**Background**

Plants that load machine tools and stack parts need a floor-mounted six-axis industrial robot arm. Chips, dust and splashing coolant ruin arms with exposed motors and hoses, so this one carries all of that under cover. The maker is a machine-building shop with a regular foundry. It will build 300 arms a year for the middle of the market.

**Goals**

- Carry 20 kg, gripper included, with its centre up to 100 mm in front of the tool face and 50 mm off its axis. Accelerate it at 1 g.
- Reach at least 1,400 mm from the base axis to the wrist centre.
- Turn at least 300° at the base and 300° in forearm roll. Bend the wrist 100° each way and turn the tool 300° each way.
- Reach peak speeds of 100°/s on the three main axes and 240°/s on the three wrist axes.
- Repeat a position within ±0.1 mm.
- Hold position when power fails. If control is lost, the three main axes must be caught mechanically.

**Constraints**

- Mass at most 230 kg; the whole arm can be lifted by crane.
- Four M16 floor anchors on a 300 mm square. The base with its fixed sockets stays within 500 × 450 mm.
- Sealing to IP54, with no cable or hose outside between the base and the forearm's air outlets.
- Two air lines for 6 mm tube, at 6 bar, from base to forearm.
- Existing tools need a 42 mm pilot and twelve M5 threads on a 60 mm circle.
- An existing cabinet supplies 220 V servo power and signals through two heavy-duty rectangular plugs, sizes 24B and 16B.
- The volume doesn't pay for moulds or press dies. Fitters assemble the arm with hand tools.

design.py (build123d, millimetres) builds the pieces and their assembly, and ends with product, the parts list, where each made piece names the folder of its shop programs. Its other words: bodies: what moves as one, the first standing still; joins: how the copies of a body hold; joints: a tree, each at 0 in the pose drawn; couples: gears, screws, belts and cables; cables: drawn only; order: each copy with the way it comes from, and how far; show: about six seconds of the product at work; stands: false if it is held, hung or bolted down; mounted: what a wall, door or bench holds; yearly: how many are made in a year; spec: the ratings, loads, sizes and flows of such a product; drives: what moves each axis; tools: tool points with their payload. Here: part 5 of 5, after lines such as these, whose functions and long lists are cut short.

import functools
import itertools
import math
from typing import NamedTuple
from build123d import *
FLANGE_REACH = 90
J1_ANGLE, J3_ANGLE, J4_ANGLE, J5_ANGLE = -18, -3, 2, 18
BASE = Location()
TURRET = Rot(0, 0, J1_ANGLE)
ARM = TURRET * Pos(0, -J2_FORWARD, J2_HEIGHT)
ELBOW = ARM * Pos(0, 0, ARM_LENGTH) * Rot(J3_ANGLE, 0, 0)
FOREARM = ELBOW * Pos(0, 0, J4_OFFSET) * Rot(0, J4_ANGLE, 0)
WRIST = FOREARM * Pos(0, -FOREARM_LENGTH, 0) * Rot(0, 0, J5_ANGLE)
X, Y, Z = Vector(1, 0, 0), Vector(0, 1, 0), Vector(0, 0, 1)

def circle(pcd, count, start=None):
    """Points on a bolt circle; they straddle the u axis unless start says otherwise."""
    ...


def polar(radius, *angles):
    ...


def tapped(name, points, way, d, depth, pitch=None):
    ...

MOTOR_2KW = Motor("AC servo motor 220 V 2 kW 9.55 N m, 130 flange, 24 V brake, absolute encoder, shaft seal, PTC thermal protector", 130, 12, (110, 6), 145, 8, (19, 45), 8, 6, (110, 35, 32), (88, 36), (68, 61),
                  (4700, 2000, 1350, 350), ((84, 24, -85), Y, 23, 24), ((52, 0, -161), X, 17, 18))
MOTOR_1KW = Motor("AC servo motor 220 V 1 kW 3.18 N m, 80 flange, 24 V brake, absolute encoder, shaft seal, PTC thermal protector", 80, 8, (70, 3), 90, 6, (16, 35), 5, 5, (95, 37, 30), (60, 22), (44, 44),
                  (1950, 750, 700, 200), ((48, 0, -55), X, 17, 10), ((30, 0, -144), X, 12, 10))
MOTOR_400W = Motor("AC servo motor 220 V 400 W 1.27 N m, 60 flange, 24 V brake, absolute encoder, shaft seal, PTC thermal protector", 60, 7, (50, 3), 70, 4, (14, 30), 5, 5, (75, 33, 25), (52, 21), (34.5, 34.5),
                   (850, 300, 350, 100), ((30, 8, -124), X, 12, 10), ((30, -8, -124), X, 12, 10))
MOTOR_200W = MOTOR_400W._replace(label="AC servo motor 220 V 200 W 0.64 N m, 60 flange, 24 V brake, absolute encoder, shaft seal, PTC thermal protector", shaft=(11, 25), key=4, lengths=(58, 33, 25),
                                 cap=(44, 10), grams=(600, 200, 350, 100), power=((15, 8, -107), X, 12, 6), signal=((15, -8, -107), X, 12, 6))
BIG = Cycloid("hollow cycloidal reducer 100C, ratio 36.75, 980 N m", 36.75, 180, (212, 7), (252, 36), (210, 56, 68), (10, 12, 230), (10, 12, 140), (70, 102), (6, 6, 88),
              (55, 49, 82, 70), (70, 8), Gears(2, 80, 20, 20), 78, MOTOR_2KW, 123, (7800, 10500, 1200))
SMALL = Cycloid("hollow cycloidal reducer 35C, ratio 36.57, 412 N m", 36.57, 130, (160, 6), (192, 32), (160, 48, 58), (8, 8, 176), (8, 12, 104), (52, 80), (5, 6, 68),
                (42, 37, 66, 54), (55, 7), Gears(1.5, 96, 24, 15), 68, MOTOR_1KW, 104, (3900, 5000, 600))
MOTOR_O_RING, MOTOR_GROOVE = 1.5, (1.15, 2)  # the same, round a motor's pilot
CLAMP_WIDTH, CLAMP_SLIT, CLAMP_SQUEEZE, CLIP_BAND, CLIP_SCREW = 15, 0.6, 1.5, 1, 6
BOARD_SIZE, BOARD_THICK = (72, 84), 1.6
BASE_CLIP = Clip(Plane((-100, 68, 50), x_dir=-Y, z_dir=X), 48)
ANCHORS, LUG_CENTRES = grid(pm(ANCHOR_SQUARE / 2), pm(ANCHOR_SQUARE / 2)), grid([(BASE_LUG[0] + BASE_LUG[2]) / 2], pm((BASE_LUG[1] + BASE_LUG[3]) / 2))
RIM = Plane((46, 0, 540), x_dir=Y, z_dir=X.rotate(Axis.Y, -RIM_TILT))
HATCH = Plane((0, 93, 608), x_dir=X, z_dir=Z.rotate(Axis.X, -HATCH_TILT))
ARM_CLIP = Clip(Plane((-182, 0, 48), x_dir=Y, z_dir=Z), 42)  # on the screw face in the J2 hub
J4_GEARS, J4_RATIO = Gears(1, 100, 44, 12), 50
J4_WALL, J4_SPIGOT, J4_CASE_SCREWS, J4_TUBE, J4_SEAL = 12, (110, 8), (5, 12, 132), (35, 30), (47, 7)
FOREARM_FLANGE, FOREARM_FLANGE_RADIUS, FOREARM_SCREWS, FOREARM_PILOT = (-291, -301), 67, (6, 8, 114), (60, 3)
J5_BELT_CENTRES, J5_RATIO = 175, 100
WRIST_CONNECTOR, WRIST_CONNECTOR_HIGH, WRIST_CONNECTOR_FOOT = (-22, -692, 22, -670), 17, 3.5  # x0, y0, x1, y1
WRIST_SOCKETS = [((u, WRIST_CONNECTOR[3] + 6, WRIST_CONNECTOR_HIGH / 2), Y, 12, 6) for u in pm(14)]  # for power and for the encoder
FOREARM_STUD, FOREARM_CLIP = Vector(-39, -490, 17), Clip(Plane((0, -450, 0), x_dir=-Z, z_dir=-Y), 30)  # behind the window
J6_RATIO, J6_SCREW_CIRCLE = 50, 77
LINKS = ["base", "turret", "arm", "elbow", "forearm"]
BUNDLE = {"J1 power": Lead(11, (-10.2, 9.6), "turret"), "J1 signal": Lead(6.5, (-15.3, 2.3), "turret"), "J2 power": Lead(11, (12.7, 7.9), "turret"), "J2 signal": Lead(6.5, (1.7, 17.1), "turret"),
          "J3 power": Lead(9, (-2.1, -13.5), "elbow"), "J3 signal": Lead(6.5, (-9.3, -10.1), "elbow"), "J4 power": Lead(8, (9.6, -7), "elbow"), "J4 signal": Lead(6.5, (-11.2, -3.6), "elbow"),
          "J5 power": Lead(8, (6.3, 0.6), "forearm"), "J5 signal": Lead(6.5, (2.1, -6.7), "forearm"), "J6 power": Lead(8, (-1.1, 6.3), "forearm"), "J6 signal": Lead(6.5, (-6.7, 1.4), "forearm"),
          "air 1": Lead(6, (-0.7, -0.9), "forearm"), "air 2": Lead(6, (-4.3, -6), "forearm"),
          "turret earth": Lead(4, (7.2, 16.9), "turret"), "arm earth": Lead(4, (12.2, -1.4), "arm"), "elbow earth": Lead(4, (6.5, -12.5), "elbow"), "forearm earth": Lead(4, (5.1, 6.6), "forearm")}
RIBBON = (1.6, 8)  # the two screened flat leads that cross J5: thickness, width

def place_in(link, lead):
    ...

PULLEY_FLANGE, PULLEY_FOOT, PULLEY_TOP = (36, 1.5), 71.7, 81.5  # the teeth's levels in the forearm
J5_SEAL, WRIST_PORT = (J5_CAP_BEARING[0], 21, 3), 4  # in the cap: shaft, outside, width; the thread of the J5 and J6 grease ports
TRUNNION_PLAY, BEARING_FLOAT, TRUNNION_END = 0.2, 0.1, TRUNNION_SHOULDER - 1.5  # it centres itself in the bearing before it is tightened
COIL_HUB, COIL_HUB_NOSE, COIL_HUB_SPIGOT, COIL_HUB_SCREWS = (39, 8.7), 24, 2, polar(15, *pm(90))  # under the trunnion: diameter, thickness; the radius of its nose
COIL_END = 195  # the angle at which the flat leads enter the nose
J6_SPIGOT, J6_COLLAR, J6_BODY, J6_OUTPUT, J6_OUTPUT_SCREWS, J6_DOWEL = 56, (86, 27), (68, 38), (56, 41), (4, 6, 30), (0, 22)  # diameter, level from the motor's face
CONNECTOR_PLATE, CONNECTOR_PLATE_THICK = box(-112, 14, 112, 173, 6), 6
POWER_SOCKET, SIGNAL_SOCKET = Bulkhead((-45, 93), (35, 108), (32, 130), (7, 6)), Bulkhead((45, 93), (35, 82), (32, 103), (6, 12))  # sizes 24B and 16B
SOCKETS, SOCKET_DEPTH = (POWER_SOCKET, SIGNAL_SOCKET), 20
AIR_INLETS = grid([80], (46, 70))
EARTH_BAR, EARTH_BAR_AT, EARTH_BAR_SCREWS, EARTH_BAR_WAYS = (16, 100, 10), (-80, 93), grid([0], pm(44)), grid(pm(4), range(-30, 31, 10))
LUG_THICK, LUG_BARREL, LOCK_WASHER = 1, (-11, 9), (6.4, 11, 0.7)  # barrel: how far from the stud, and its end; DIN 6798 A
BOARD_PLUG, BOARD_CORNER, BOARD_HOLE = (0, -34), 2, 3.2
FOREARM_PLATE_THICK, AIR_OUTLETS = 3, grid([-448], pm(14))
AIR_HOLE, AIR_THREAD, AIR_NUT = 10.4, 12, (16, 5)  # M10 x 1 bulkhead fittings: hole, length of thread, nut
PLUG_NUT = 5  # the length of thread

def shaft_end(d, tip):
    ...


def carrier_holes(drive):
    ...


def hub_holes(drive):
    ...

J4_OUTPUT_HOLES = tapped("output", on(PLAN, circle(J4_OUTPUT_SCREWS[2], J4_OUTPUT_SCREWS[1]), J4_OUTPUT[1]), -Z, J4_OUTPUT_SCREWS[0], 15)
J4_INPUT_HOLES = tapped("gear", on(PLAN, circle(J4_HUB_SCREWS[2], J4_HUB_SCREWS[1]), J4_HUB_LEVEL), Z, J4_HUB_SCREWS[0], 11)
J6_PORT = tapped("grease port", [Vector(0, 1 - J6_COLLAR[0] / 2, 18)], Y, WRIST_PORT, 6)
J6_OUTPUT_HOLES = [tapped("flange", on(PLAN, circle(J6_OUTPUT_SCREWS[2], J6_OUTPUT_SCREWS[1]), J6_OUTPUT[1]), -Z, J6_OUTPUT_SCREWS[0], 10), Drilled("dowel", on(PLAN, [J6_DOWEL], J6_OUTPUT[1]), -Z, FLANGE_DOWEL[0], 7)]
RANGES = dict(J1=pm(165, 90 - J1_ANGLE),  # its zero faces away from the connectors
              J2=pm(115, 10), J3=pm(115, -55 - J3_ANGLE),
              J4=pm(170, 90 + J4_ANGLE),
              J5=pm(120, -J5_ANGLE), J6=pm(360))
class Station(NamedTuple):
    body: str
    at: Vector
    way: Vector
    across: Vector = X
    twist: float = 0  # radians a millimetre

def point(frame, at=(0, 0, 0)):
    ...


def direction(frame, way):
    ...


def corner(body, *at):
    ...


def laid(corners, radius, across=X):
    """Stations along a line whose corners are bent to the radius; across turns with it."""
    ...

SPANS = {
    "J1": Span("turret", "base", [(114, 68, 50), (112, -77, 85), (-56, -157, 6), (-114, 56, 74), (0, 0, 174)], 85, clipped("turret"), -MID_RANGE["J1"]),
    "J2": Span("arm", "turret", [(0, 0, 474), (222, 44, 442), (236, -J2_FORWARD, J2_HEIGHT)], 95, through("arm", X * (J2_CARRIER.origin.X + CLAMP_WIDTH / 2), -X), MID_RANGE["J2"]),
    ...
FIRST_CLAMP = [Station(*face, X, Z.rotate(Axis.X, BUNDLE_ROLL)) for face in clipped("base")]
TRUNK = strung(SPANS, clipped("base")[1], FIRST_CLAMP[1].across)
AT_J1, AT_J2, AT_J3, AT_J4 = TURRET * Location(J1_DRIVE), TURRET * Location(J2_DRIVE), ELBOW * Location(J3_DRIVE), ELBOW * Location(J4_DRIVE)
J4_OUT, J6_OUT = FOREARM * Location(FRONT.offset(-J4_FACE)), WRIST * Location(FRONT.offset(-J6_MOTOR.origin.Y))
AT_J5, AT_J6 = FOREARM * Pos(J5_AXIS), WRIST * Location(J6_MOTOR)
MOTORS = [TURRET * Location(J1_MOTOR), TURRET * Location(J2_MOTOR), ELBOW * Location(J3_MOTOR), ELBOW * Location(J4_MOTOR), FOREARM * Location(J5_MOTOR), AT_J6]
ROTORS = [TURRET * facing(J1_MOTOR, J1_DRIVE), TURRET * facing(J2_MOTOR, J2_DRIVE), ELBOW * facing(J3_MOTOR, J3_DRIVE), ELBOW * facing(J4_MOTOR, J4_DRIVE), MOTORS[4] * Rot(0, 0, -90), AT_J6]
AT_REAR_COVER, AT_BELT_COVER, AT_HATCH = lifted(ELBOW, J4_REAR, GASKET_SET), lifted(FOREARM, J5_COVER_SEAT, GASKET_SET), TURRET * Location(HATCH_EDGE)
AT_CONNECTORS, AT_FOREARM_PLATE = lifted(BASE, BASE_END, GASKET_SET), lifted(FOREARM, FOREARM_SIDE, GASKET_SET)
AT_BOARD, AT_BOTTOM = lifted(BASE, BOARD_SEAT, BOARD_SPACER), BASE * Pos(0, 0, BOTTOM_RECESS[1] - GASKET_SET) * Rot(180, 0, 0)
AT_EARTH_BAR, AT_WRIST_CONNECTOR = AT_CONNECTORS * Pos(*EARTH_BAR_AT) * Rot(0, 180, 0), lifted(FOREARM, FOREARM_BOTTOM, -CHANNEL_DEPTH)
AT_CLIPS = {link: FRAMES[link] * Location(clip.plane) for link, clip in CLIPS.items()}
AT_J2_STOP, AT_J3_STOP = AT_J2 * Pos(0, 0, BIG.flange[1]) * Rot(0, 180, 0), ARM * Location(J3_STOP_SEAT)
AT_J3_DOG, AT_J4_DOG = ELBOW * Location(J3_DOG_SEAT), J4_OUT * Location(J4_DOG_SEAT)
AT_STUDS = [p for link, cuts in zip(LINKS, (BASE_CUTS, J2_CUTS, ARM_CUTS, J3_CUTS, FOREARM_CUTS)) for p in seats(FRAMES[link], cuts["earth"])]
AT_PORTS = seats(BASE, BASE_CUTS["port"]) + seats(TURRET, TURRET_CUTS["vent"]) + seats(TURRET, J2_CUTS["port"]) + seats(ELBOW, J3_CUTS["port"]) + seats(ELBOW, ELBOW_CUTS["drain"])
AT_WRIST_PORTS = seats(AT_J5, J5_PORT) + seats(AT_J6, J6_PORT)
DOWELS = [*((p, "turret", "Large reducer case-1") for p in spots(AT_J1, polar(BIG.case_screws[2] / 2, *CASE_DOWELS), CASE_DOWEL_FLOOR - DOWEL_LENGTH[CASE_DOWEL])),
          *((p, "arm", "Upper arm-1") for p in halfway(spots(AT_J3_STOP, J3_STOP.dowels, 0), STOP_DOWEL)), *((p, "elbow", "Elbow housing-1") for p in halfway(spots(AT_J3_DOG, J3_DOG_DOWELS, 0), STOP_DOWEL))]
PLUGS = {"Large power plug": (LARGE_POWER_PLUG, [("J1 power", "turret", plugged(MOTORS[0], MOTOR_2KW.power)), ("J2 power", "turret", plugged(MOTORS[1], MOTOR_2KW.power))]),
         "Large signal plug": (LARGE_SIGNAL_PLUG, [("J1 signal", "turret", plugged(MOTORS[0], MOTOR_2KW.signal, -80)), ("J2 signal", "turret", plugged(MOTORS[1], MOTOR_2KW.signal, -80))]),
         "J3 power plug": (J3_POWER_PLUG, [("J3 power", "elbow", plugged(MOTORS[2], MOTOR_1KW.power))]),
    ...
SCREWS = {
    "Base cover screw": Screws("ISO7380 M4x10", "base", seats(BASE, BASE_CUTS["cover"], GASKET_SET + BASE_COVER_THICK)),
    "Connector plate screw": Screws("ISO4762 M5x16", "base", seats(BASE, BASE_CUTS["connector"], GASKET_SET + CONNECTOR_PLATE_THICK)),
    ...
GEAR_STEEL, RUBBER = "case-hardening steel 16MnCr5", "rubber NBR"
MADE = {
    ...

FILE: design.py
    **{name: (RUBBER, "black rubber") for name in ("Base cover gasket", "Connector gasket", "Shoulder gasket", "Elbow gasket", "Forearm gasket", "Cable clamp", "Hatch gasket", "J2 hub gasket",
                                                   "J3 hub gasket", "Rear gasket", "Belt cover gasket", "Lid gasket", "Hood gasket", "Guard gasket", "Bottom gasket", "Hub cable clamp",
                                                   "Arm cable clamp", "Elbow cable clamp", "Forearm cable clamp")},
    "J2 buffer": ("aluminium 3003-H14", "aluminium"), "J3 buffer": ("TPU", "#4a3222 rubber"),
    "J2 stop": ("steel C45", "blackened steel"), "J1 mark block": ("steel C45", "blackened steel"), "J5 mark plate": ("aluminium 5052-H32", "aluminium"),
    "J5 support": ("steel C45", "blackened steel"), "J5 hub": ("steel C45", "steel"), "J5 cap": ("steel C45", "blackened steel"),
    "Bottom plate": ("mild steel S235", "zinc steel"), "Rim bar": ("aluminium 6061-T6", "aluminium"),
    **{f"{name} tube bush": ("acetal (POM)", "black plastic") for name in ("Large", "J3", "J4")},
    "Wrist shim": ("stainless steel 304", "stainless steel"), "J5 buffer": ("aluminium 3003-H14", "aluminium"),
}
J4_UNIT = "hollow strain wave reducer size 32, ratio 50, 76 N m rated, 216 N m peak, with crossed-roller bearing for 580 N m of tilt"
J5_UNIT = "flat strain wave reducer set size 25, ratio 100, 47 N m rated, 110 N m peak, wave generator on a keyed shaft that is ground for a lip seal"
J6_UNIT = "strain wave reducer size 17, ratio 50, with crossed-roller bearing, output seal and grease port"


def bought(name, grams, finish="steel", holes=(), material="steel"):
    return {"bought": name, "grams": grams, "finish": finish, "material": material, "threads": [t for hole in holes for t in hole.threads()]}


def male(d, pitch, length):
    return {"threads": [{"male": True, "d": d, "pitch": pitch, "from": [0, 0, 0], "to": [0, 0, -length]}]}


def socket_thread(mouth, way, d, _):
    return {"male": True, "d": d, "pitch": 1, "from": mouth, "to": tuple(Vector(mouth) - way * (PLUG_NUT + 0.5))}


def motor_pieces(name, motor):
    parts = zip(("stator", "rotor", "brake", "encoder"), motor.grams, ("black paint", "steel", "dark grey paint", "#b3201a plastic"))
    pieces = {f"{name} {part}": bought(motor.label, grams, finish, shaft_end(*motor.shaft) if part == "rotor" else ()) for part, grams, finish in parts}
    for mouth, *sizes in (motor.power, motor.signal):
        pieces[f"{name} {'stator' if -mouth[2] < motor.lengths[0] else 'encoder'}"]["threads"].append(socket_thread(mouth, *sizes))
    return pieces


def bearing(name, label, grams):
    return {f"{name} {ring} ring": bought(label, share) if grams else {"bought": label} for ring, share in (("inner", 0.4 * grams), ("outer", 0.6 * grams))}


def reducer_pieces(name, drive):
    return {f"{name} case": bought(drive.label, drive.grams[0], "#55584c steel"), f"{name} carrier": bought(drive.label, drive.grams[1], holes=carrier_holes(drive)),
            f"{name} input": bought(drive.label, drive.grams[2], holes=hub_holes(drive))}


def lip_seal(shaft, outside, width, grams):
    return bought(f"radial shaft seal {shaft}x{outside}x{width} NBR", grams, "black rubber", material=RUBBER)


PIECES = {
    **{name: {"folder": name.lower().replace(" ", "_"), "material": material, "finish": finish} for name, (material, finish) in MADE.items()},
    **{name: {"bought": screw.size, "finish": "blackened steel"} for name, screw in SCREWS.items()},
    "J6 case screw": {"bought": SCREWS["J6 case screw"].size, "finish": "zinc steel"},
    **{name: bought(plug.label, plug.grams, "nickel", [tapped("nut", [-Z * PLUG_NUT], Z, plug.thread, PLUG_NUT, 1)], "brass") for name, (plug, _) in PLUGS.items()},
    **motor_pieces("Large motor", MOTOR_2KW), **motor_pieces("J3 motor", MOTOR_1KW), **motor_pieces("J4 motor", MOTOR_400W), **motor_pieces("Wrist motor", MOTOR_200W),
    **reducer_pieces("Large reducer", BIG), **reducer_pieces("J3 reducer", SMALL),
    "J4 reducer case": bought(J4_UNIT, 2500, "#4a4436 steel"), "J4 reducer output": bought(J4_UNIT, 1350, holes=[J4_OUTPUT_HOLES]), "J4 reducer input": bought(J4_UNIT, 650, holes=[J4_INPUT_HOLES]),
    "J5 reducer case": bought(J5_UNIT, 130), "J5 reducer output": bought(J5_UNIT, 45), "J5 reducer input": bought(J5_UNIT, 125, holes=shaft_end(MOTOR_200W.shaft[0], PULLEY_TOP - 1)),
    "J6 reducer case": bought(J6_UNIT, 450, "blackened steel", [J6_PORT]), "J6 reducer output": bought(J6_UNIT, 220, holes=J6_OUTPUT_HOLES), "J6 reducer input": bought(J6_UNIT, 80),
    "Large O-ring": {"bought": "ORING 205x3"}, "J3 O-ring": {"bought": "ORING 155x3"}, "J6 O-ring": {"bought": f"ORING {J6_SPIGOT}x{MOTOR_O_RING}"},
    **{f"{name} motor O-ring": {"bought": f"ORING {motor.pilot[0]}x{MOTOR_O_RING}"} for name, motor in (("Large", MOTOR_2KW), ("J3", MOTOR_1KW), ("J4", MOTOR_400W), ("J6", MOTOR_200W))},
    "Sealing washer": bought("copper sealing ring DIN 7603 A 10x14", 0.6, "copper", material="copper"), "Fitting nut": {"bought": "ISO4035 M10x1"},
    "Drain washer": bought("copper sealing ring DIN 7603 A 6x10", 0.4, "copper", material="copper"), "Small sealing washer": bought("copper sealing ring DIN 7603 A 4x8", 0.3, "copper", material="copper"),
    "J2 carrier washer": bought("hardened washer ISO 7089 10, 300 HV, captive on its screw", 3.6), "J3 carrier washer": bought("hardened washer ISO 7089 8, 300 HV, captive on its screw", 1.8),
    "Large dowel": bought("hardened dowel pin ISO 8734 10x30", 18, "blackened steel"), "J2 stop dowel": bought("hardened dowel pin ISO 8734 12x35", 31),
    "Large carrier dowel": bought("hardened diamond locating pin 10x20, shank m6, head ground to 9.97", 10), "J3 carrier dowel": bought("hardened diamond locating pin 8x20, shank m6, head ground to 7.97", 7),
    "J1 buffer": bought("rubber tube 30x46, NBR 90 Shore A, cut 70 long", 85, "black rubber", material=RUBBER),
    **{f"{name} clip": bought(f"P-clip DIN 3016, {clip.bore} x {CLAMP_WIDTH}", clip.bore / 2, "zinc steel") for name, clip in (("Large", BASE_CLIP), ("Arm", ARM_CLIP), ("Forearm", FOREARM_CLIP))},
    "Earth bar": bought("earth bar, 14 screw terminals to 4 mm2", 120, "brass", material="brass"),
    "Wrist connector": bought("connector block of a screened flat cable set, two M12 sockets: 6 poles 250 V 6 A, and 8 signal poles; screens on the shells", 25, "black plastic", material="PA6")
    | {"threads": [socket_thread(*s) for s in WRIST_SOCKETS]},
    "Coil hub": bought("moulded hub of a screened flat cable set, flat leads to round tails, 250 V 6 A", 14, "black plastic", material="PA6"),
    "J5 plate washer": {"bought": "ISO7089 M4"}, "J6 end washer": bought("mudguard washer for M4, 15 across", 1.6),
    "Large tube seal": lip_seal(BIG.tube[0], *BIG.seal, 25), "J3 tube seal": lip_seal(SMALL.tube[0], *SMALL.seal, 12), "J4 tube seal": lip_seal(J4_TUBE[0], *J4_SEAL, 8), "J5 seal": lip_seal(*J5_SEAL, 1),
    "Large end washer": bought("washer ISO 7094 6", 6), "Small end washer": bought("washer ISO 7094 5", 4), "Anchor washer": {"bought": "ISO7089 M16"},
    "Forearm dowel": {"bought": "ISO2338 6x16"}, "J5 dowel": {"bought": "ISO2338 6x18"}, "Flange dowel": {"bought": "ISO2338 5x12"}, "Board spacer": bought("spacer sleeve 3.2x6x4", 0.1, "white plastic", material="PA6"),
    **bearing("Bearing", "flanged ball bearing F6808-2RS C3, 40x52x7", 35), **bearing("Upper bearing", "ball bearing 6808-2RS C3, 40x52x7", 32),
    **bearing("Hub bearing", "BEARING 688", 0), **bearing("Cap bearing", "BEARING 6802", 0),
    "J5 belt": bought("toothed belt HTD 450-5M-9", 16, "black rubber", material="rubber CR"),
    "Earth lug": bought("crimp ring lug M6, 1.5 to 2.5 mm2, right-angled", 2, "tin", material="copper"), "Earth lock washer": bought("serrated lock washer DIN 6798 A 6.4", 0.4, "zinc steel"),
    "Floor anchor": bought("floor anchor bolt, 16 mm, with socket head", 110, "blackened steel"),
    "Air fitting": bought("push-in bulkhead fitting for 6 mm tube, M10x1, 10 bar", 12, "nickel", material="brass") | male(10, 1, AIR_THREAD),
    "Inspection plug": bought("blanking plug M24x1.5", 45, "aluminium", material="aluminium") | male(24, 1.5, 8),
    "Power socket": bought("heavy-duty bulkhead connector 24B, six modules of 3 poles 830 V 40 A and 4 poles 10 A, and earth", 420, "grey paint", material="aluminium"),
    "Signal socket": bought("heavy-duty bulkhead connector 16B, 72 poles and earth, 250 V 10 A", 260, "grey paint", material="aluminium"),
}


def many(name, count=None):
    return [f"{name}-{k + 1}" for k in range(count or len(SCREWS[name].places))]


def one(*names, copy=1):
    return [f"{name}-{copy}" for name in names]


def casing(name, copy=1):
    return one(f"{name} stator", f"{name} brake", f"{name} encoder", copy=copy)


BODIES = {
    "base": one("Base", "Large reducer carrier", "Large cable tube", "Large tube bush", "Large clip", "Cable clamp", "Large carrier dowel") + ["Large tube bush-3"],
    "turret": one("Turret", "Shoulder cover", "Shoulder gasket", "Hatch", "Hatch gasket", "Rim bar", "J1 dog", "J2 stop") + casing("Large motor") + casing("Large motor", 2) + one("Large clip", "Cable clamp", copy=2)
    + many("Large reducer case", 2) + many("Large O-ring", 2) + many("Large tube seal", 2) + many("Large motor O-ring", 2) + many("Sealing washer", 3)[1:] + many("J2 buffer", 2) + many("J2 stop dowel", 2),
    "arm": one("Upper arm", "J2 hub cover", "J3 hub cover", "J2 hub gasket", "J3 hub gasket", "J3 stop", "J3 reducer carrier", "J3 cable tube", "J3 carrier dowel", "Arm cable clamp", "Hub cable clamp", "Arm clip")
    + one("Large reducer carrier", "Large cable tube", "Large tube bush", "Large carrier dowel", copy=2) + many("J3 buffer", 2) + many("J3 tube bush", 2) + many("Drain washer", 2)
    + many("J2 carrier washer", BIG.carrier_screws[1]) + many("J3 carrier washer", SMALL.carrier_screws[1]),
    "elbow": one("Elbow housing", "Elbow cover", "Elbow gasket", "Rear cover", "Rear gasket", "J3 reducer case", "J3 O-ring", "J3 tube seal", "Filler plate", "J4 reducer case", "J4 tube seal")
    + casing("J3 motor") + casing("J4 motor") + one("J3 motor O-ring", "J4 motor O-ring", "J3 dog", "Elbow cable clamp") + many("Sealing washer", 5)[3:],
    "forearm": one("Forearm", "J4 reducer output", "J4 ring", "J4 dog", "J4 cable tube", "Forearm dowel", "Belt cover", "Cable hood", "Forearm lid", "Forearm plate", "Forearm gasket",
                   "Inspection plug", "J5 motor plate", "J5 belt", "J5 reducer case", "J5 support", "J5 cap", "Bearing outer ring", "Upper bearing outer ring", "Cap bearing outer ring",
                   "Belt cover gasket", "Lid gasket", "Hood gasket", "Forearm clip", "Forearm cable clamp", "Wrist connector", "J5 mark plate", "J5 seal", "Small sealing washer")
    + casing("Wrist motor") + many("J4 tube bush", 2) + many("Valve pad", 2) + many("Air fitting", 4)[2:] + many("Fitting nut", 4)[2:] + many("J5 plate washer", 4),
    "wrist": one("Wrist body", "J5 reducer output", "J5 hub", "Trunnion", "Bearing inner ring", "Upper bearing inner ring", "Hub bearing outer ring", "J5 dowel", "Wrist shim", "Coil hub",
                 "J6 motor ring", "J6 motor O-ring", "J6 O-ring", "J6 reducer case", "Wrist guard", "Guard gasket") + casing("Wrist motor", 2) + ["Small sealing washer-2"] + many("J5 buffer", 2),
    "flange": one("Tool flange", "J6 reducer output", "Flange dowel"),
    "J1 input": one("Large reducer input", "Large centre gear"), "J1 rotor": one("Large motor rotor", "Large pinion", "Large end washer"),
    "J2 input": one("Large reducer input", "Large centre gear", copy=2), "J2 rotor": one("Large motor rotor", "Large pinion", "Large end washer", copy=2),
    "J3 input": one("J3 reducer input", "J3 centre gear"), "J3 rotor": one("J3 motor rotor", "J3 pinion", "Small end washer"),
    "J4 input": one("J4 reducer input", "J4 gear"), "J4 rotor": one("J4 motor rotor", "J4 pinion") + ["Small end washer-2"],
    "J5 input": one("J5 reducer input", "Reducer pulley", "Hub bearing inner ring", "Cap bearing inner ring") + ["Pulley flange-2"], "J5 rotor": one("Wrist motor rotor", "Motor pulley", "Pulley flange"),
    "J6 rotor": ["Wrist motor rotor-2", "J6 reducer input-1", "J6 end washer-1"],
}
for k, body in enumerate(LINKS, 1):
    BODIES[body] += one("Earth lock washer", "Earth lug", copy=k)
for k, (_, body, _) in enumerate(DOWELS, 1):
    BODIES[body] += one("Large dowel", copy=k)
for name, (_, leads) in PLUGS.items():
    for k, (_, body, _) in enumerate(leads, 1):
        BODIES[body] += one(name, copy=k)
for name, screw in SCREWS.items():
    BODIES[screw.body] += many(name)


def hinge(name, on_body, moves, frame, axis=Z):
    return {"name": name, "type": "hinge", "on": on_body, "moves": moves, "at": point(frame), "axis": direction(frame, axis)} | ({"range": RANGES[name]} if name in RANGES else {})


# J1, J2, J3 and J5 have buffered stops just past their ranges; the controller alone limits J4 and J6.
JOINTS = [
    hinge("J1", "base", "turret", BASE), hinge("J2", "turret", "arm", ARM, X), hinge("J3", "arm", "elbow", ELBOW, X),
    hinge("J4", "elbow", "forearm", FOREARM, -Y), hinge("J5", "forearm", "wrist", WRIST), hinge("J6", "wrist", "flange", WRIST, -Y),
    hinge("J1 input", "turret", "J1 input", AT_J1), hinge("J1 rotor", "turret", "J1 rotor", ROTORS[0]),
    hinge("J2 input", "turret", "J2 input", AT_J2), hinge("J2 rotor", "turret", "J2 rotor", ROTORS[1]),
    hinge("J3 input", "elbow", "J3 input", AT_J3), hinge("J3 rotor", "elbow", "J3 rotor", ROTORS[2]),
    hinge("J4 input", "elbow", "J4 input", AT_J4), hinge("J4 rotor", "elbow", "J4 rotor", ROTORS[3], -Z),
    hinge("J5 input", "forearm", "J5 input", AT_J5), hinge("J5 rotor", "forearm", "J5 rotor", ROTORS[4]),
    hinge("J6 rotor", "wrist", "J6 rotor", AT_J6),
]


def reduced(follows, drive, ratio, fast, slow):
    return {"follows": follows, "drive": drive, "ratio": ratio, "between": [fast, slow], "unit": True}


def geared(joint, gears, small, large):
    return {"follows": f"{joint} rotor", "drive": f"{joint} input", "ratio": gears.wheel / gears.pinion, "between": [small, large]}


COUPLES = [
    reduced("J1 input", "J1", BIG.ratio, "Large reducer input-1", "Large reducer carrier-1"), geared("J1", BIG.gears, "Large pinion-1", "Large centre gear-1"),
    reduced("J2 input", "J2", -BIG.ratio, "Large reducer input-2", "Large reducer carrier-2"), geared("J2", BIG.gears, "Large pinion-2", "Large centre gear-2"),
    reduced("J3 input", "J3", SMALL.ratio, "J3 reducer input-1", "J3 reducer carrier-1"), geared("J3", SMALL.gears, "J3 pinion-1", "J3 centre gear-1"),
    reduced("J4 input", "J4", -J4_RATIO, "J4 reducer input-1", "J4 reducer output-1"), geared("J4", J4_GEARS, "J4 pinion-1", "J4 gear-1"),
    reduced("J5 input", "J5", -J5_RATIO, "J5 reducer input-1", "J5 reducer output-1"),
    {"follows": "J5 rotor", "drive": "J5 input", "between": ["Motor pulley-1", "Reducer pulley-1"], "belt": "J5 belt-1"},
    reduced("J6 rotor", "J6", -J6_RATIO, "J6 reducer input-1", "J6 reducer output-1"),
]


def servo(joint, motor, copy, rated, peak, speed):
    """Torques are the lower of the reducer's rating and motor x ratio x efficiency (0.8 cycloidal, 0.7 strain wave)."""
    return {"joint": joint, "by": one(f"{motor} stator", f"{motor} rotor", copy=copy), "rated": rated, "peak": peak, "speed": speed, "brake": True}


DRIVES = [servo("J1", "Large motor", 1, 980, 2450, 122), servo("J2", "Large motor", 2, 980, 2450, 122), servo("J3", "J3 motor", 1, 370, 1030, 165),
          servo("J4", "J4 motor", 1, 76, 216, 265), servo("J5", "Wrist motor", 1, 44, 107, 300), servo("J6", "Wrist motor", 2, 21, 44, 450)]


def put(names, frame=None, way=Z, travel=60, **words):
    names = [names] if isinstance(names, str) else names
    return {"put": names, **words} | ({"from": direction(frame, way), "travel": travel} if frame is not None else {})


def screw_in(name, travel=None):
    screw = SCREWS[name]
    return put(many(name), screw.places[0], Z, travel or int(screw.size.split("x")[1]) + 1)


def sideways(name, frame, points, lift):
    """Each copy comes in from outside its circle, and then goes down that far."""
    return [put(f"{name}-{k + 1}", path=[direction(frame, Z * lift), direction(frame, Vector(u, v).normalized() * 300)]) for k, (u, v) in enumerate(points)]


def earth(body, screw):
    k = LINKS.index(body)
    return [put(f"Earth lock washer-{k + 1}", AT_STUDS[k], Z, 15), put(f"Earth lug-{k + 1}", AT_STUDS[k], Z, 15), screw_in(screw)]


def grease_plugs(name, first):
    """Grease plugs, each on its sealing washer."""
    return [put(copy, AT_PORTS[k], Z, 14) for k, plug in enumerate(many(name), first) for copy in (f"Sealing washer-{k + 1}", plug)]


def dowels(piece, frame, way):
    """The large dowels that are pressed into that piece."""
    return put([f"Large dowel-{k}" for k, (_, _, seat) in enumerate(DOWELS, 1) if seat == piece], frame, way, 20)


def rings(name):
    return one(f"{name} outer ring", f"{name} inner ring")


def plug_in(*names):
    return [put(f"{name}-{k}", place, Z, PLUG_NUT + 1) for name in names for k, (_, _, place) in enumerate(PLUGS[name][1], 1)]


def group(name, *steps):
    return {"group": name, "steps": list(steps)}


def reducer_group(joint, frame, name, parts, copy):
    return group(f"{joint} reducer", put(one(f"{name} reducer case", f"{name} reducer carrier", f"{name} reducer input", copy=copy)),
                 put(one(f"{name} O-ring", copy=copy), frame, Z, 30), put(one(f"{parts} centre gear", copy=copy), frame, Z, 20), screw_in(f"{joint} gear screw"),
                 put(one(f"{name} carrier dowel", copy=copy), frame, -Z, 20))


def tube_in(joint, frame, name, copy):
    """The reducer is bolted down first. Its bore then guides the greased tube, which is pushed through the seal by hand while the lip is watched from the motor's side."""
    return [put(f"{name} cable tube-{copy}", frame, -Z, 130), screw_in(f"{joint} tube screw"), put(f"{name} tube bush-{copy}", frame, Z, 25)]


def clip_group(link, clip, clamp):
    return group(f"{link} clamp", put(clamp), put(clip, AT_CLIPS[link], Z, 20))


def clip_in(link, *path):
    return [put(f"@{link} clamp", path=[direction(AT_CLIPS[link], way) for way in path]), screw_in(f"{link.title()} clip screw")]


def motor_group(joint, frame, motor, copy, gear, washer):
    return group(f"{joint} motor", put(casing(motor, copy) + one(f"{motor} rotor", copy=copy)), put(f"{motor} O-ring-{copy}", frame, Z, 50),
                 put(gear, frame, Z, 45), put(washer, frame, Z, 10), screw_in(f"{joint} pinion screw"))


# ---------------------------------------------------------------- the harness
def cable(d, finish, *stations):
    return {"d": d, "finish": finish, "through": [[s.body, [round(v, 3) for v in s.at], [round(v, 5) for v in s.way]] for s in stations]}


def jacket(lead):
    return next(finish for kind, finish in JACKETS.items() if kind in lead)

def bent(d, start, reach, corners, approach, end):
    """Stations that leave start along its way, turn after reach and at the corners, and come straight to end from approach away."""
    return laid([start[:2], (start.body, start.at + start.way * reach), *(corner(start.body, *at) for at in corners), (end.body, end.at - end.way * approach), end[:2]], 3.1 * d)


def run(lead, start, end, reach, corners, approach):
    """From the connector plate along the trunk, at its place in the bundle, and from its last clamp round the corners to its end."""
    d, _, last = BUNDLE[lead]
    along = []
    for link, stations in [("turret", FIRST_CLAMP), *((span.serves, TRUNK[name]) for name, span in SPANS.items() if LINKS.index(span.serves) <= LINKS.index(last))]:
        u, v, _ = place_in(link, BUNDLE[lead])
        for s in stations:
            offset = s.across * u + s.way.cross(s.across) * v
            along.append(s._replace(at=s.at + offset, way=(s.way + s.way.cross(offset) * s.twist).normalized()))
    return cable(d, jacket(lead), *bent(d, start, FAN, [], FAN, along[0])[:-1], *along, *bent(d, along[-1], reach, corners, approach, end)[1:])


def terminal(body, frame, at, way):
    return Station(body, Vector(point(frame, at)), Vector(direction(frame, way)))


def pin(size, u, v, way=-Z):
    return terminal("base", AT_CONNECTORS, (size.centre[0] + u, size.centre[1] + v, CONNECTOR_PLATE_THICK - SOCKET_DEPTH), way)


def bar(number, way=Z):
    return terminal("base", AT_EARTH_BAR, (*EARTH_BAR_WAYS[number], EARTH_BAR[2]), way)


def lug(body):
    return terminal(body, AT_STUDS[LINKS.index(body)], (0, LUG_BARREL[0], LOCK_WASHER[2] + LUG_BARREL[1]), -Z)


def outlet(lead):
    return next(terminal(body, place, plug.outlet[0], -plug.outlet[1]) for plug, leads in PLUGS.values() for name, body, place in leads if name == lead)


def air_in(number):
    return terminal("base", AT_CONNECTORS, (*AIR_INLETS[number], CONNECTOR_PLATE_THICK - 16), -Z)


def air_out(number):
    return terminal("forearm", AT_FOREARM_PLATE, (*AIR_OUTLETS[number], FOREARM_PLATE_THICK - 16), Z)


def coil(lead, side):
    """A flat lead stands on edge all the way from the wrist connector to the coil hub, wound like a clock spring, and only bends as J5 turns."""
    d, shift = RIBBON[0], side * 0.6 * RIBBON[0]
    outer, inner = (r + shift for r in COIL_RADII)
    steps, sweep = round(8 * COIL_TURNS), 360 * COIL_TURNS
    first = J5_ANGLE + COIL_END + sweep
    spiral = []
    for k in range(steps + 1):
        radius, (outward,) = outer + (inner - outer) * k / steps, polar(1, first - sweep * k / steps)
        way = Vector(outward).cross(Z) + Vector(outward) * (inner - outer) / math.radians(sweep) / radius
        spiral.append(terminal("forearm" if k <= steps / 2 else "wrist", AT_J5, Vector(outward) * radius + Z * COIL_LEVEL, way.normalized()))
    return cable(d, jacket(lead), terminal("forearm", FOREARM, (COIL_START + shift, WRIST_CONNECTOR[1], COIL_LEVEL), -Y), *spiral)


def tail(lead, side):
    """A round lead from the coil hub up the trunnion, and along a lower corner of the J6 motor to its plug."""
    start = terminal("wrist", WRIST, (side * TAIL_START[0], TAIL_START[1], TRUNNION_END + COIL_HUB_SPIGOT), Z)
    return cable(TAIL, jacket(lead), *bent(TAIL, start, 23.5, [(side * x, y, z) for x, y, z in TAIL_CORNERS], 11, outlet(lead)))


JACKETS = {"power": "#e0701a rubber", "signal": "#2f8f46 rubber", "air": "#2a62c9 plastic", "earth": "#9ab52a rubber"}
COIL_LEVEL, COIL_RADII, COIL_TURNS, COIL_START = TRUNNION_END - 0.5 - RIBBON[1] / 2, (35.5, 22), 2.5, 6  # from tight on its hub to tight in its room, the coil gives 300 degrees
TAIL, TAIL_START, TAIL_CORNERS = 5, (3, -7), [(20, 18, -33), (25, 52, -25)]
FAN = 24  # the straight length at each end of the way from a socket to the first clamp
POWER_ROWS, SIGNAL_ROWS = [pin(POWER_SOCKET, 0, v) for v in (-38, -23, -8, 8, 23, 38)], [pin(SIGNAL_SOCKET, 0, v) for v in (-28, -17, -6, 6, 17, 28)]
# Behind the connector plate the leads lie over one another in a loose loop that lets the plate come off; they are drawn straight there
CABLES = [
    run("J1 power", POWER_ROWS[3], outlet("J1 power"), 18, [(28, 7, 395), (65, -15, 406)], 45),
    run("J1 signal", SIGNAL_ROWS[3], outlet("J1 signal"), 13, [(60, 26, 439)], 11),
    run("J2 power", POWER_ROWS[1], outlet("J2 power"), 30, [(24, -154, 413)], 51),
    run("J2 signal", SIGNAL_ROWS[0], outlet("J2 signal"), 12, [], 34),
    run("J3 power", POWER_ROWS[2], outlet("J3 power"), 24, [(31, 76, -10)], 42),
    run("J3 signal", SIGNAL_ROWS[4], outlet("J3 signal"), 7, [(22, 7, -15)], 16),
    run("J4 power", POWER_ROWS[5], outlet("J4 power"), 12, [(49, -15, 49)], 40),
    run("J4 signal", SIGNAL_ROWS[2], outlet("J4 signal"), 10, [(31, -5, -38), (77, -25, 70)], 51),
    run("J5 power", POWER_ROWS[4], outlet("J5 power"), 17, [], 17),
    run("J5 signal", SIGNAL_ROWS[1], outlet("J5 signal"), 60, [], 32),
    run("J6 power", POWER_ROWS[0], outlet("J6 power"), 8, [(32, -555, -51)], 19),
    run("J6 signal", SIGNAL_ROWS[5], outlet("J6 signal"), 20, [(-31, -553, -50)], 15),
    coil("J6 power", 1), coil("J6 signal", -1), tail("power tail", 1), tail("signal tail", -1),
    run("air 1", air_in(0), air_out(0), 42, [(32, -490, -34)], 23),
    run("air 2", air_in(1), air_out(1), 45, [(27, -475, 53)], 19),
    run("turret earth", bar(3), lug("turret"), 10, [], 40),
    run("arm earth", bar(7), lug("arm"), 27, [], 21),
    run("elbow earth", bar(13), lug("elbow"), 9, [(36, 25, 0)], 14),
    run("forearm earth", bar(10), lug("forearm"), 4, [(-14, -474, -4)], 12),
    cable(4, jacket("earth"), *bent(4, bar(5), 5, [], 12, lug("base"))),
    cable(4, jacket("earth"), *bent(4, bar(6), 10, [], 19, pin(POWER_SOCKET, 0, 50, Z))),
    cable(4, "red rubber", *bent(4, terminal("base", AT_BOARD, (*BOARD_PLUG, BOARD_THICK + 7), Z), 23, [(-21, -175, 129), (-62, -110, 129)], 8, pin(SIGNAL_SOCKET, 10, 34, Z))),
]

ORDER = [
    group("connector panel", put("Connector plate-1"), put("Earth bar-1", AT_EARTH_BAR, Z, 20), screw_in("Earth bar screw"),
          put(one("Power socket", "Signal socket"), AT_CONNECTORS, Z, 30), screw_in("Socket screw"), put(many("Air fitting", 2), AT_CONNECTORS, Z, 25), put(many("Fitting nut", 2), AT_CONNECTORS, -Z, 15)),
    *(group(f"{joint} stop", put(f"{joint} stop-1"), put(many(f"{joint} buffer", 2), frame, Z, 25)) for joint, frame in (("J2", AT_J2_STOP), ("J3", AT_J3_STOP))),
    clip_group("base", "Large clip-1", "Cable clamp-1"), clip_group("turret", "Large clip-2", "Cable clamp-2"),
    clip_group("arm", "Arm clip-1", "Hub cable clamp-1"), clip_group("forearm", "Forearm clip-1", "Forearm cable clamp-1"),
    group("hatch", put("Rim bar-1"), put("Hatch gasket-1", AT_HATCH, Z, 10), put("Hatch-1", AT_HATCH, Z, 10), screw_in("Rim bar screw")),
    reducer_group("J1", AT_J1, "Large", "Large", 1), reducer_group("J2", AT_J2, "Large", "Large", 2), reducer_group("J3", AT_J3, "J3", "J3", 1),
    motor_group("J1", MOTORS[0], "Large motor", 1, "Large pinion-1", "Large end washer-1"), motor_group("J2", MOTORS[1], "Large motor", 2, "Large pinion-2", "Large end washer-2"),
    motor_group("J3", MOTORS[2], "J3 motor", 1, "J3 pinion-1", "Small end washer-1"), motor_group("J4", MOTORS[3], "J4 motor", 1, "J4 pinion-1", "Small end washer-2"),
    group("shoulder", put("Turret-1"), put("Large tube seal-1", AT_J1, -Z, 70), put("Large tube seal-2", AT_J2, -Z, 70),
          put("@J1 reducer", AT_J1, -Z, 90), screw_in("J1 case screw"), put("@J2 reducer", AT_J2, -Z, 90), screw_in("J2 case screw"),
          dowels("Large reducer case-1", AT_J1, -Z), put("J1 dog-1", BASE, -Z, 70), screw_in("J1 dog screw"), put(many("J2 stop dowel", 2), AT_J2, -Z, 20), put("@J2 stop", AT_J2, -Z, 70), screw_in("J2 stop screw"),
          *tube_in("J1", AT_J1, "Large", 1), put("Large tube bush-3", AT_J1, -Z, 15), *tube_in("J2", AT_J2, "Large", 2),
          put("@J1 motor", BASE, Z, 520), screw_in("J1 motor screw"), put("@J2 motor", TURRET, X, 240), screw_in("J2 motor screw"),
          put("Sling screw-1", TURRET, X, 21), put("Sling screw-2", TURRET, -X, 21), screw_in("Transport screw"), *grease_plugs("Turret grease plug", 1), *earth("turret", "Turret earth screw")),
    group("J4 reducer", put(one("J4 reducer case", "J4 reducer output", "J4 reducer input")), put("J4 gear-1", AT_J4, -Z, 20), screw_in("J4 gear screw")),
    group("J4 coupling", put("J4 ring-1"), put("J4 cable tube-1", J4_OUT, -Z, 40), put("J4 tube bush-2", J4_OUT, Z, 15),
          put("Forearm dowel-1", J4_OUT, Z, 20), put("J4 dog-1", AT_J4_DOG, Z, 20), screw_in("J4 dog screw")),
    group("elbow unit", put("Elbow housing-1"), put("J3 tube seal-1", AT_J3, -Z, 80), put("@J3 reducer", AT_J3, -Z, 90), screw_in("J3 case screw"), *tube_in("J3", AT_J3, "J3", 1),
          dowels("Elbow housing-1", ELBOW, -X), put("J3 dog-1", ELBOW, -X, 50), screw_in("J3 dog screw"), put("J3 tube bush-2", AT_J3, -Z, 15), put("@J3 motor", ELBOW, X, 170), screw_in("J3 motor screw"),
          put("J4 tube seal-1", AT_J4, Z, 110), put("@J4 reducer", AT_J4, Z, 100), screw_in("J4 case screw"), put("@J4 coupling", AT_J4, Z, 160), screw_in("J4 output screw"),
          put("J4 tube bush-1", path=[direction(ELBOW, way) for way in (Y * 20, Z * J4_GEARS.distance, Y * 150)]), put("Filler plate-1", ELBOW, Z, 70), screw_in("Filler screw"),
          *grease_plugs("Elbow grease plug", 3), *earth("elbow", "Elbow earth screw")),
    group("J6 drive", put(casing("Wrist motor", 2) + ["Wrist motor rotor-2"]), put("J6 motor O-ring-1", AT_J6, Z, 30), put("J6 motor ring-1", AT_J6, Z, 30), screw_in("J6 motor screw"),
          put("J6 reducer input-1", AT_J6, Z, 25), put("J6 end washer-1", AT_J6, Z, 10), screw_in("J6 end screw"), put("J6 O-ring-1", AT_J6, Z, 30),
          put(one("J6 reducer case", "J6 reducer output"), AT_J6, Z, 30), screw_in("J6 collar screw"), put("Small sealing washer-2", AT_WRIST_PORTS[1], Z, 10), screw_in("J6 grease plug")),
    group("tool flange", put("Tool flange-1"), put("Flange dowel-1", AT_J6, -Z, 15)),
    group("wrist body", put("Wrist body-1"), put(many("J5 buffer", 2), WRIST, Z, 15)),
    group("J5 hub", put("J5 hub-1"), put("J5 dowel-1", FOREARM, Z, 20), put(rings("Hub bearing"), FOREARM, Z, 15)),
    group("J5 support", put("J5 support-1"), put(rings("Upper bearing"), FOREARM, Z, 25), put("@J5 hub", FOREARM, Z, 25)),
    group("J5 cap", put("J5 cap-1"), put(rings("Cap bearing"), FOREARM, -Z, 15), put("J5 seal-1", FOREARM, Z, 10)),
    group("J5 motor", put(casing("Wrist motor") + ["Wrist motor rotor-1"]), put("J5 motor plate-1", FOREARM, Z, 35), screw_in("J5 motor screw"), put("Motor pulley-1", FOREARM, Z, 30)),
    group("forearm unit", put("Forearm-1"), put(rings("Bearing"), FOREARM, -Z, 25), put("@wrist body", FOREARM, -Y, 180), put("@J5 support", FOREARM, Z, 45),
          put("J5 reducer output-1", FOREARM, Z, 30), screw_in("J5 output screw"), put("Wrist shim-1", FOREARM, -Z, 25), put("Trunnion-1", FOREARM, -Z, 45), screw_in("Trunnion screw"),
          # the flat cable set comes finished: its two short plugs go up the trunnion one after the other, and their tails are laid in the corners of the empty wrist
          put("Coil hub-1", FOREARM, -Z, 25), screw_in("Coil hub screw"), put("Wrist connector-1", FOREARM, -Z, 20), screw_in("Wrist connector screw"),
          put("@J6 drive", AT_J6, Z, 150), screw_in("J6 case screw"), put("@tool flange", AT_J6, Z, 20), screw_in("Tool flange screw"),
          *(put(plug, path=[direction(WRIST, way) for way in (Z * -6, Y * 27, X * -100)]) for plug in many("Short plug", 2)),
          put("Guard gasket-1", WRIST, -X, 100), put("Wrist guard-1", WRIST, X, 150), screw_in("Guard screw"), screw_in("Guard rear screw"),
          put("J5 reducer case-1", FOREARM, Z, 20), put("J5 reducer input-1", FOREARM, Z, 35), put("@J5 cap", FOREARM, Z, 25), screw_in("J5 case screw"),
          put("Small sealing washer-1", FOREARM, Z, 10), screw_in("J5 grease plug"),
          put("Reducer pulley-1", FOREARM, Z, 20), put("@J5 motor", FOREARM, Z, 175), put(many("J5 plate washer", 4), FOREARM, Z, 30), screw_in("J5 plate screw"), put("J5 belt-1", FOREARM, Z, 20),
          put(many("Pulley flange", 2), FOREARM, Z, 15), screw_in("Motor pulley screw"), screw_in("Reducer pulley screw"), *earth("forearm", "Forearm earth screw")),
    group("air plate", put("Forearm plate-1"), put(many("Air fitting", 4)[2:], AT_FOREARM_PLATE, Z, 25), put(many("Fitting nut", 4)[2:], AT_FOREARM_PLATE, -Z, 15)),
    put("Base-1"), put("Dust ring-1", BASE, Z, 20), screw_in("Dust ring screw"), *grease_plugs("Grease plug", 0), *earth("base", "Earth screw"),
    put("J1 stop-1", BASE, Z, 60), put("J1 buffer-1", BASE, Z, 80), put("J1 mark block-1", BASE, Z, 80), screw_in("J1 block screw"), put("J1 mark plate-1", BASE, Z, 70), screw_in("J1 mark screw"),
    put(many("Lug cap", 2), BASE, Z, 50), screw_in("Lug cap screw"), put(many("Board spacer", 4), BASE, -Y, 40), put("Battery board-1", BASE, -Y, 40), screw_in("Board screw"),
    put("@shoulder", BASE, Z, 80), screw_in("J1 carrier screw"),
    put("Upper arm-1", ARM, -X, 150), put(many("J2 carrier washer", BIG.carrier_screws[1]), ARM, -X, 10), screw_in("J2 carrier screw"), *earth("arm", "Arm earth screw"),
    dowels("Upper arm-1", ARM, X), put("@J3 stop", ARM, X, 60), screw_in("J3 stop screw"),
    put("@elbow unit", ARM, X, 80), put(many("J3 carrier washer", SMALL.carrier_screws[1]), ARM, -X, 10), screw_in("J3 carrier screw"), put(many("Drain washer", 2), ARM, -X, 10), screw_in("Drain plug"),
    put("@forearm unit", FOREARM, -Y, 40), *sideways("Forearm screw", J4_OUT, circle(FOREARM_SCREWS[2], FOREARM_SCREWS[1]), 19),
    # The harness comes finished and tested, with the connector plate on it. Its far ends are fed in from the base one by one, the largest first, and the sleeves are wrapped on.
    # Seen along their leads, the plugs are 28 round or 21 x 29 for the 46 bore of J1, 21 round or 15 x 17 for the 34 of J3, and 15 round for the 27 of J4.
    *clip_in("base", Y * 90), *clip_in("turret", Y * 160), put("Arm cable clamp-1", ARM, -X, 90), *clip_in("arm", Y * 60),
    put("Elbow cable clamp-1", ELBOW, X, 100), *clip_in("forearm", Y * 5, X * -8, Y * 80),
    put("@J4 motor", ELBOW, Y, 290), screw_in("J4 motor screw"), *plug_in("Large power plug", "Large signal plug", "J3 power plug", "Angled plug", "Straight plug"),
    put("Connector gasket-1", BASE, -X, 30), put("@connector panel", BASE, -X, 50), screw_in("Connector plate screw"),
    put("Bottom gasket-1", BASE, -Z, 10), put("Bottom plate-1", BASE, -Z, 10), screw_in("Bottom plate screw"),
    put("Base cover gasket-1", BASE, -Y, 30), put("Base cover-1", BASE, -Y, 30), screw_in("Base cover screw"),
    put("@hatch", TURRET, HATCH.z_dir, 60), screw_in("Hatch screw"),
    put("Shoulder gasket-1", TURRET, RIM.z_dir, 220), put("Shoulder cover-1", TURRET, RIM.z_dir, 220), screw_in("Shoulder cover screw"),
    put(one("J2 hub gasket", "J3 hub gasket"), ARM, -X, 60), put(one("J2 hub cover", "J3 hub cover"), ARM, -X, 60), screw_in("Hub cover screw"),
    put("Elbow gasket-1", ELBOW, X, 80), put("Elbow cover-1", ELBOW, X, 80), screw_in("Elbow cover screw", 90),
    put("Rear gasket-1", ELBOW, Y, 60), put("Rear cover-1", ELBOW, Y, 60), screw_in("Rear cover screw", 65),
    put("Belt cover gasket-1", FOREARM, Z, 30), put("Belt cover-1", FOREARM, Z, 30), screw_in("Belt cover screw"), put("Inspection plug-1", FOREARM, Z, 20),
    put("Lid gasket-1", FOREARM, -Z, 30), put("Forearm lid-1", FOREARM, -Z, 30), screw_in("Lid screw"), put("Hood gasket-1", FOREARM, -Z, 30), put("Cable hood-1", FOREARM, -Z, 30), screw_in("Hood screw"),
    put("Forearm gasket-1", FOREARM, X, 30), put("@air plate", FOREARM, X, 40), screw_in("Forearm plate screw"), put(many("Valve pad", 2), FOREARM, X, 30), screw_in("Pad screw"),
    put("J5 mark plate-1", FOREARM, X, 30), screw_in("J5 mark screw"),
    *sideways("Anchor plate", BASE, ANCHORS, 5), *sideways("Anchor washer", BASE, ANCHORS, 5), *sideways("Floor anchor", BASE, ANCHORS, 32),
]

product = {
    "name": "Six-axis industrial robot arm, 20 kg",
    "yearly": 300,
    "pieces": PIECES,
    "bodies": BODIES,
    # The dowels are m6 in reamed holes.
    "joins": [[f"Large tube seal-{k}", "Turret-1", "press"] for k in (1, 2)] + [[f"Large dowel-{k}", seat, "press"] for k, (_, _, seat) in enumerate(DOWELS, 1)]
    + [[f"Large carrier dowel-{k}", f"Large reducer carrier-{k}", "press"] for k in (1, 2)] + [[name, "Large reducer case-2", "press"] for name in many("J2 stop dowel", 2)]
    + [[name, f"{joint} stop-1", "glue"] for joint in ("J2", "J3") for name in many(f"{joint} buffer", 2)] + [[name, "Wrist body-1", "glue"] for name in many("J5 buffer", 2)]
    + [[f"Large tube bush-{k}", f"Large cable tube-{tube}", "snap"] for k, tube in enumerate((1, 2, 1), 1)]
    + [[name, f"{joint} cable tube-1", "snap"] for joint in ("J3", "J4") for name in many(f"{joint} tube bush", 2)]
    + [[f"Cable clamp-{k}", f"Large clip-{k}", "clamp"] for k in (1, 2)]
    + [[clamp, f"{link} clip-1", "clamp"] for clamp, link in (("Hub cable clamp-1", "Arm"), ("Forearm cable clamp-1", "Forearm"))]
    + [[*one(piece, seat), "press"] for piece, seat in (
        ("J3 tube seal", "Elbow housing"), ("J4 tube seal", "Elbow housing"), ("Forearm dowel", "J4 ring"), ("Flange dowel", "Tool flange"), ("J1 stop", "Base"), ("J1 buffer", "J1 stop"),
        ("Bearing outer ring", "Forearm"), ("Upper bearing outer ring", "J5 support"), ("Hub bearing outer ring", "J5 hub"), ("Cap bearing outer ring", "J5 cap"),
        ("J3 carrier dowel", "J3 reducer carrier"), ("J5 dowel", "J5 hub"), ("J5 seal", "J5 cap"), ("Elbow cable clamp", "Elbow housing"))]
    + [["Arm cable clamp-1", "Large cable tube-2", "press"], ["J4 cable tube-1", "J4 ring-1", "glue"]],
    "joints": JOINTS,
    "couples": COUPLES,
    "drives": DRIVES,
    "tools": [{"on": "Tool flange-1", "at": point(WRIST, (0, -FLANGE_REACH, 0)), "payload_kg": 20}],
    # Supply, all from the cabinet through the two sockets. Its six drives and six brake relays lie behind a two-channel stop circuit, which cuts the drives and lets the brakes close.
    #   220 V three-phase from each drive, by the three 40 A poles of its own module of the power socket and that motor's power cable:
    #     J1 and J2 10 A (30 A peak, 1.5 mm2), J3 6 A (18 A, 1 mm2), J4 2.8 A (8.4 A, 0.5 mm2), J5 and J6 1.6 A (4.8 A, 0.5 mm2).
    #   24 V from each brake relay, by two 10 A poles of the same module and a pair in the same cable: J1 and J2 0.8 A, J3 0.4 A, J4 to J6 0.3 A.
    #   5 V 0.15 A and the RS-485 pair from each drive, the thermal protector's pair to it, and a screen, by the signal socket (42 of its 72 poles) and that motor's encoder cable.
    #   3.6 V 0.3 mA from the battery board, through its 50 mA fuse, by its seven-core lead to seven more poles, and on by a pair in each encoder cable.
    #   Both J6 cables plug into the wrist connector, and go on as two flat leads and two round tails, each with a screen of its own that is unbroken to the motor.
    #   Earth from the power socket's earth pin to the earth bar, which is screwed to the connector plate on bare metal. Twelve of its 14 terminals take that lead, a lead of 2.5 mm2 each
    #   to the studs of the base, turret, upper arm, elbow and forearm, and the earth core of each power cable.
    #   The J6 motor earths the wrist: it, its ring and the wrist body are screwed together dry, on bare metal. Air at 6 bar, two lines to the forearm.
    "cables": CABLES,
    "order": ORDER,
    "show": [{"move": {"J1": -35, "J2": 42, "J3": 12, "J4": 90, "J5": 20}, "seconds": 1.3}, {"move": {"J2": 5, "J3": -5, "J5": 70, "J6": -180}, "seconds": 0.9},
             {"move": {"J1": 135, "J4": 20, "J6": 200}, "seconds": 1.6}, {"move": {"J2": 48, "J3": -20, "J4": 90, "J5": 45}, "seconds": 0.9},
             {"move": {"J1": 0, "J2": 0, "J3": 0, "J4": 0, "J5": 0, "J6": 0}, "seconds": 1.5}],
    "stands": False,
    "mounted": ["Base-1", *many("Floor anchor", 4)],  # the anchors end at the floor that holds them
    "spec": {"grams": 203000, "ip": 54,
             "loads": [{"on": "Tool flange-1", "newtons": 400, "way": [0, 0, -1], "at": point(WRIST, (0, -FLANGE_REACH, 0))}],  # the payload, speeding up at 1 g
             "flows": [{"of": "air", "bar": 6, "bore": 4, "in": point(AT_CONNECTORS, (*inlet, CONNECTOR_PLATE_THICK + 5)), "out": point(AT_FOREARM_PLATE, (*outlet, FOREARM_PLATE_THICK + 5))}
                       for inlet, outlet in zip(AIR_INLETS, AIR_OUTLETS)]},
}
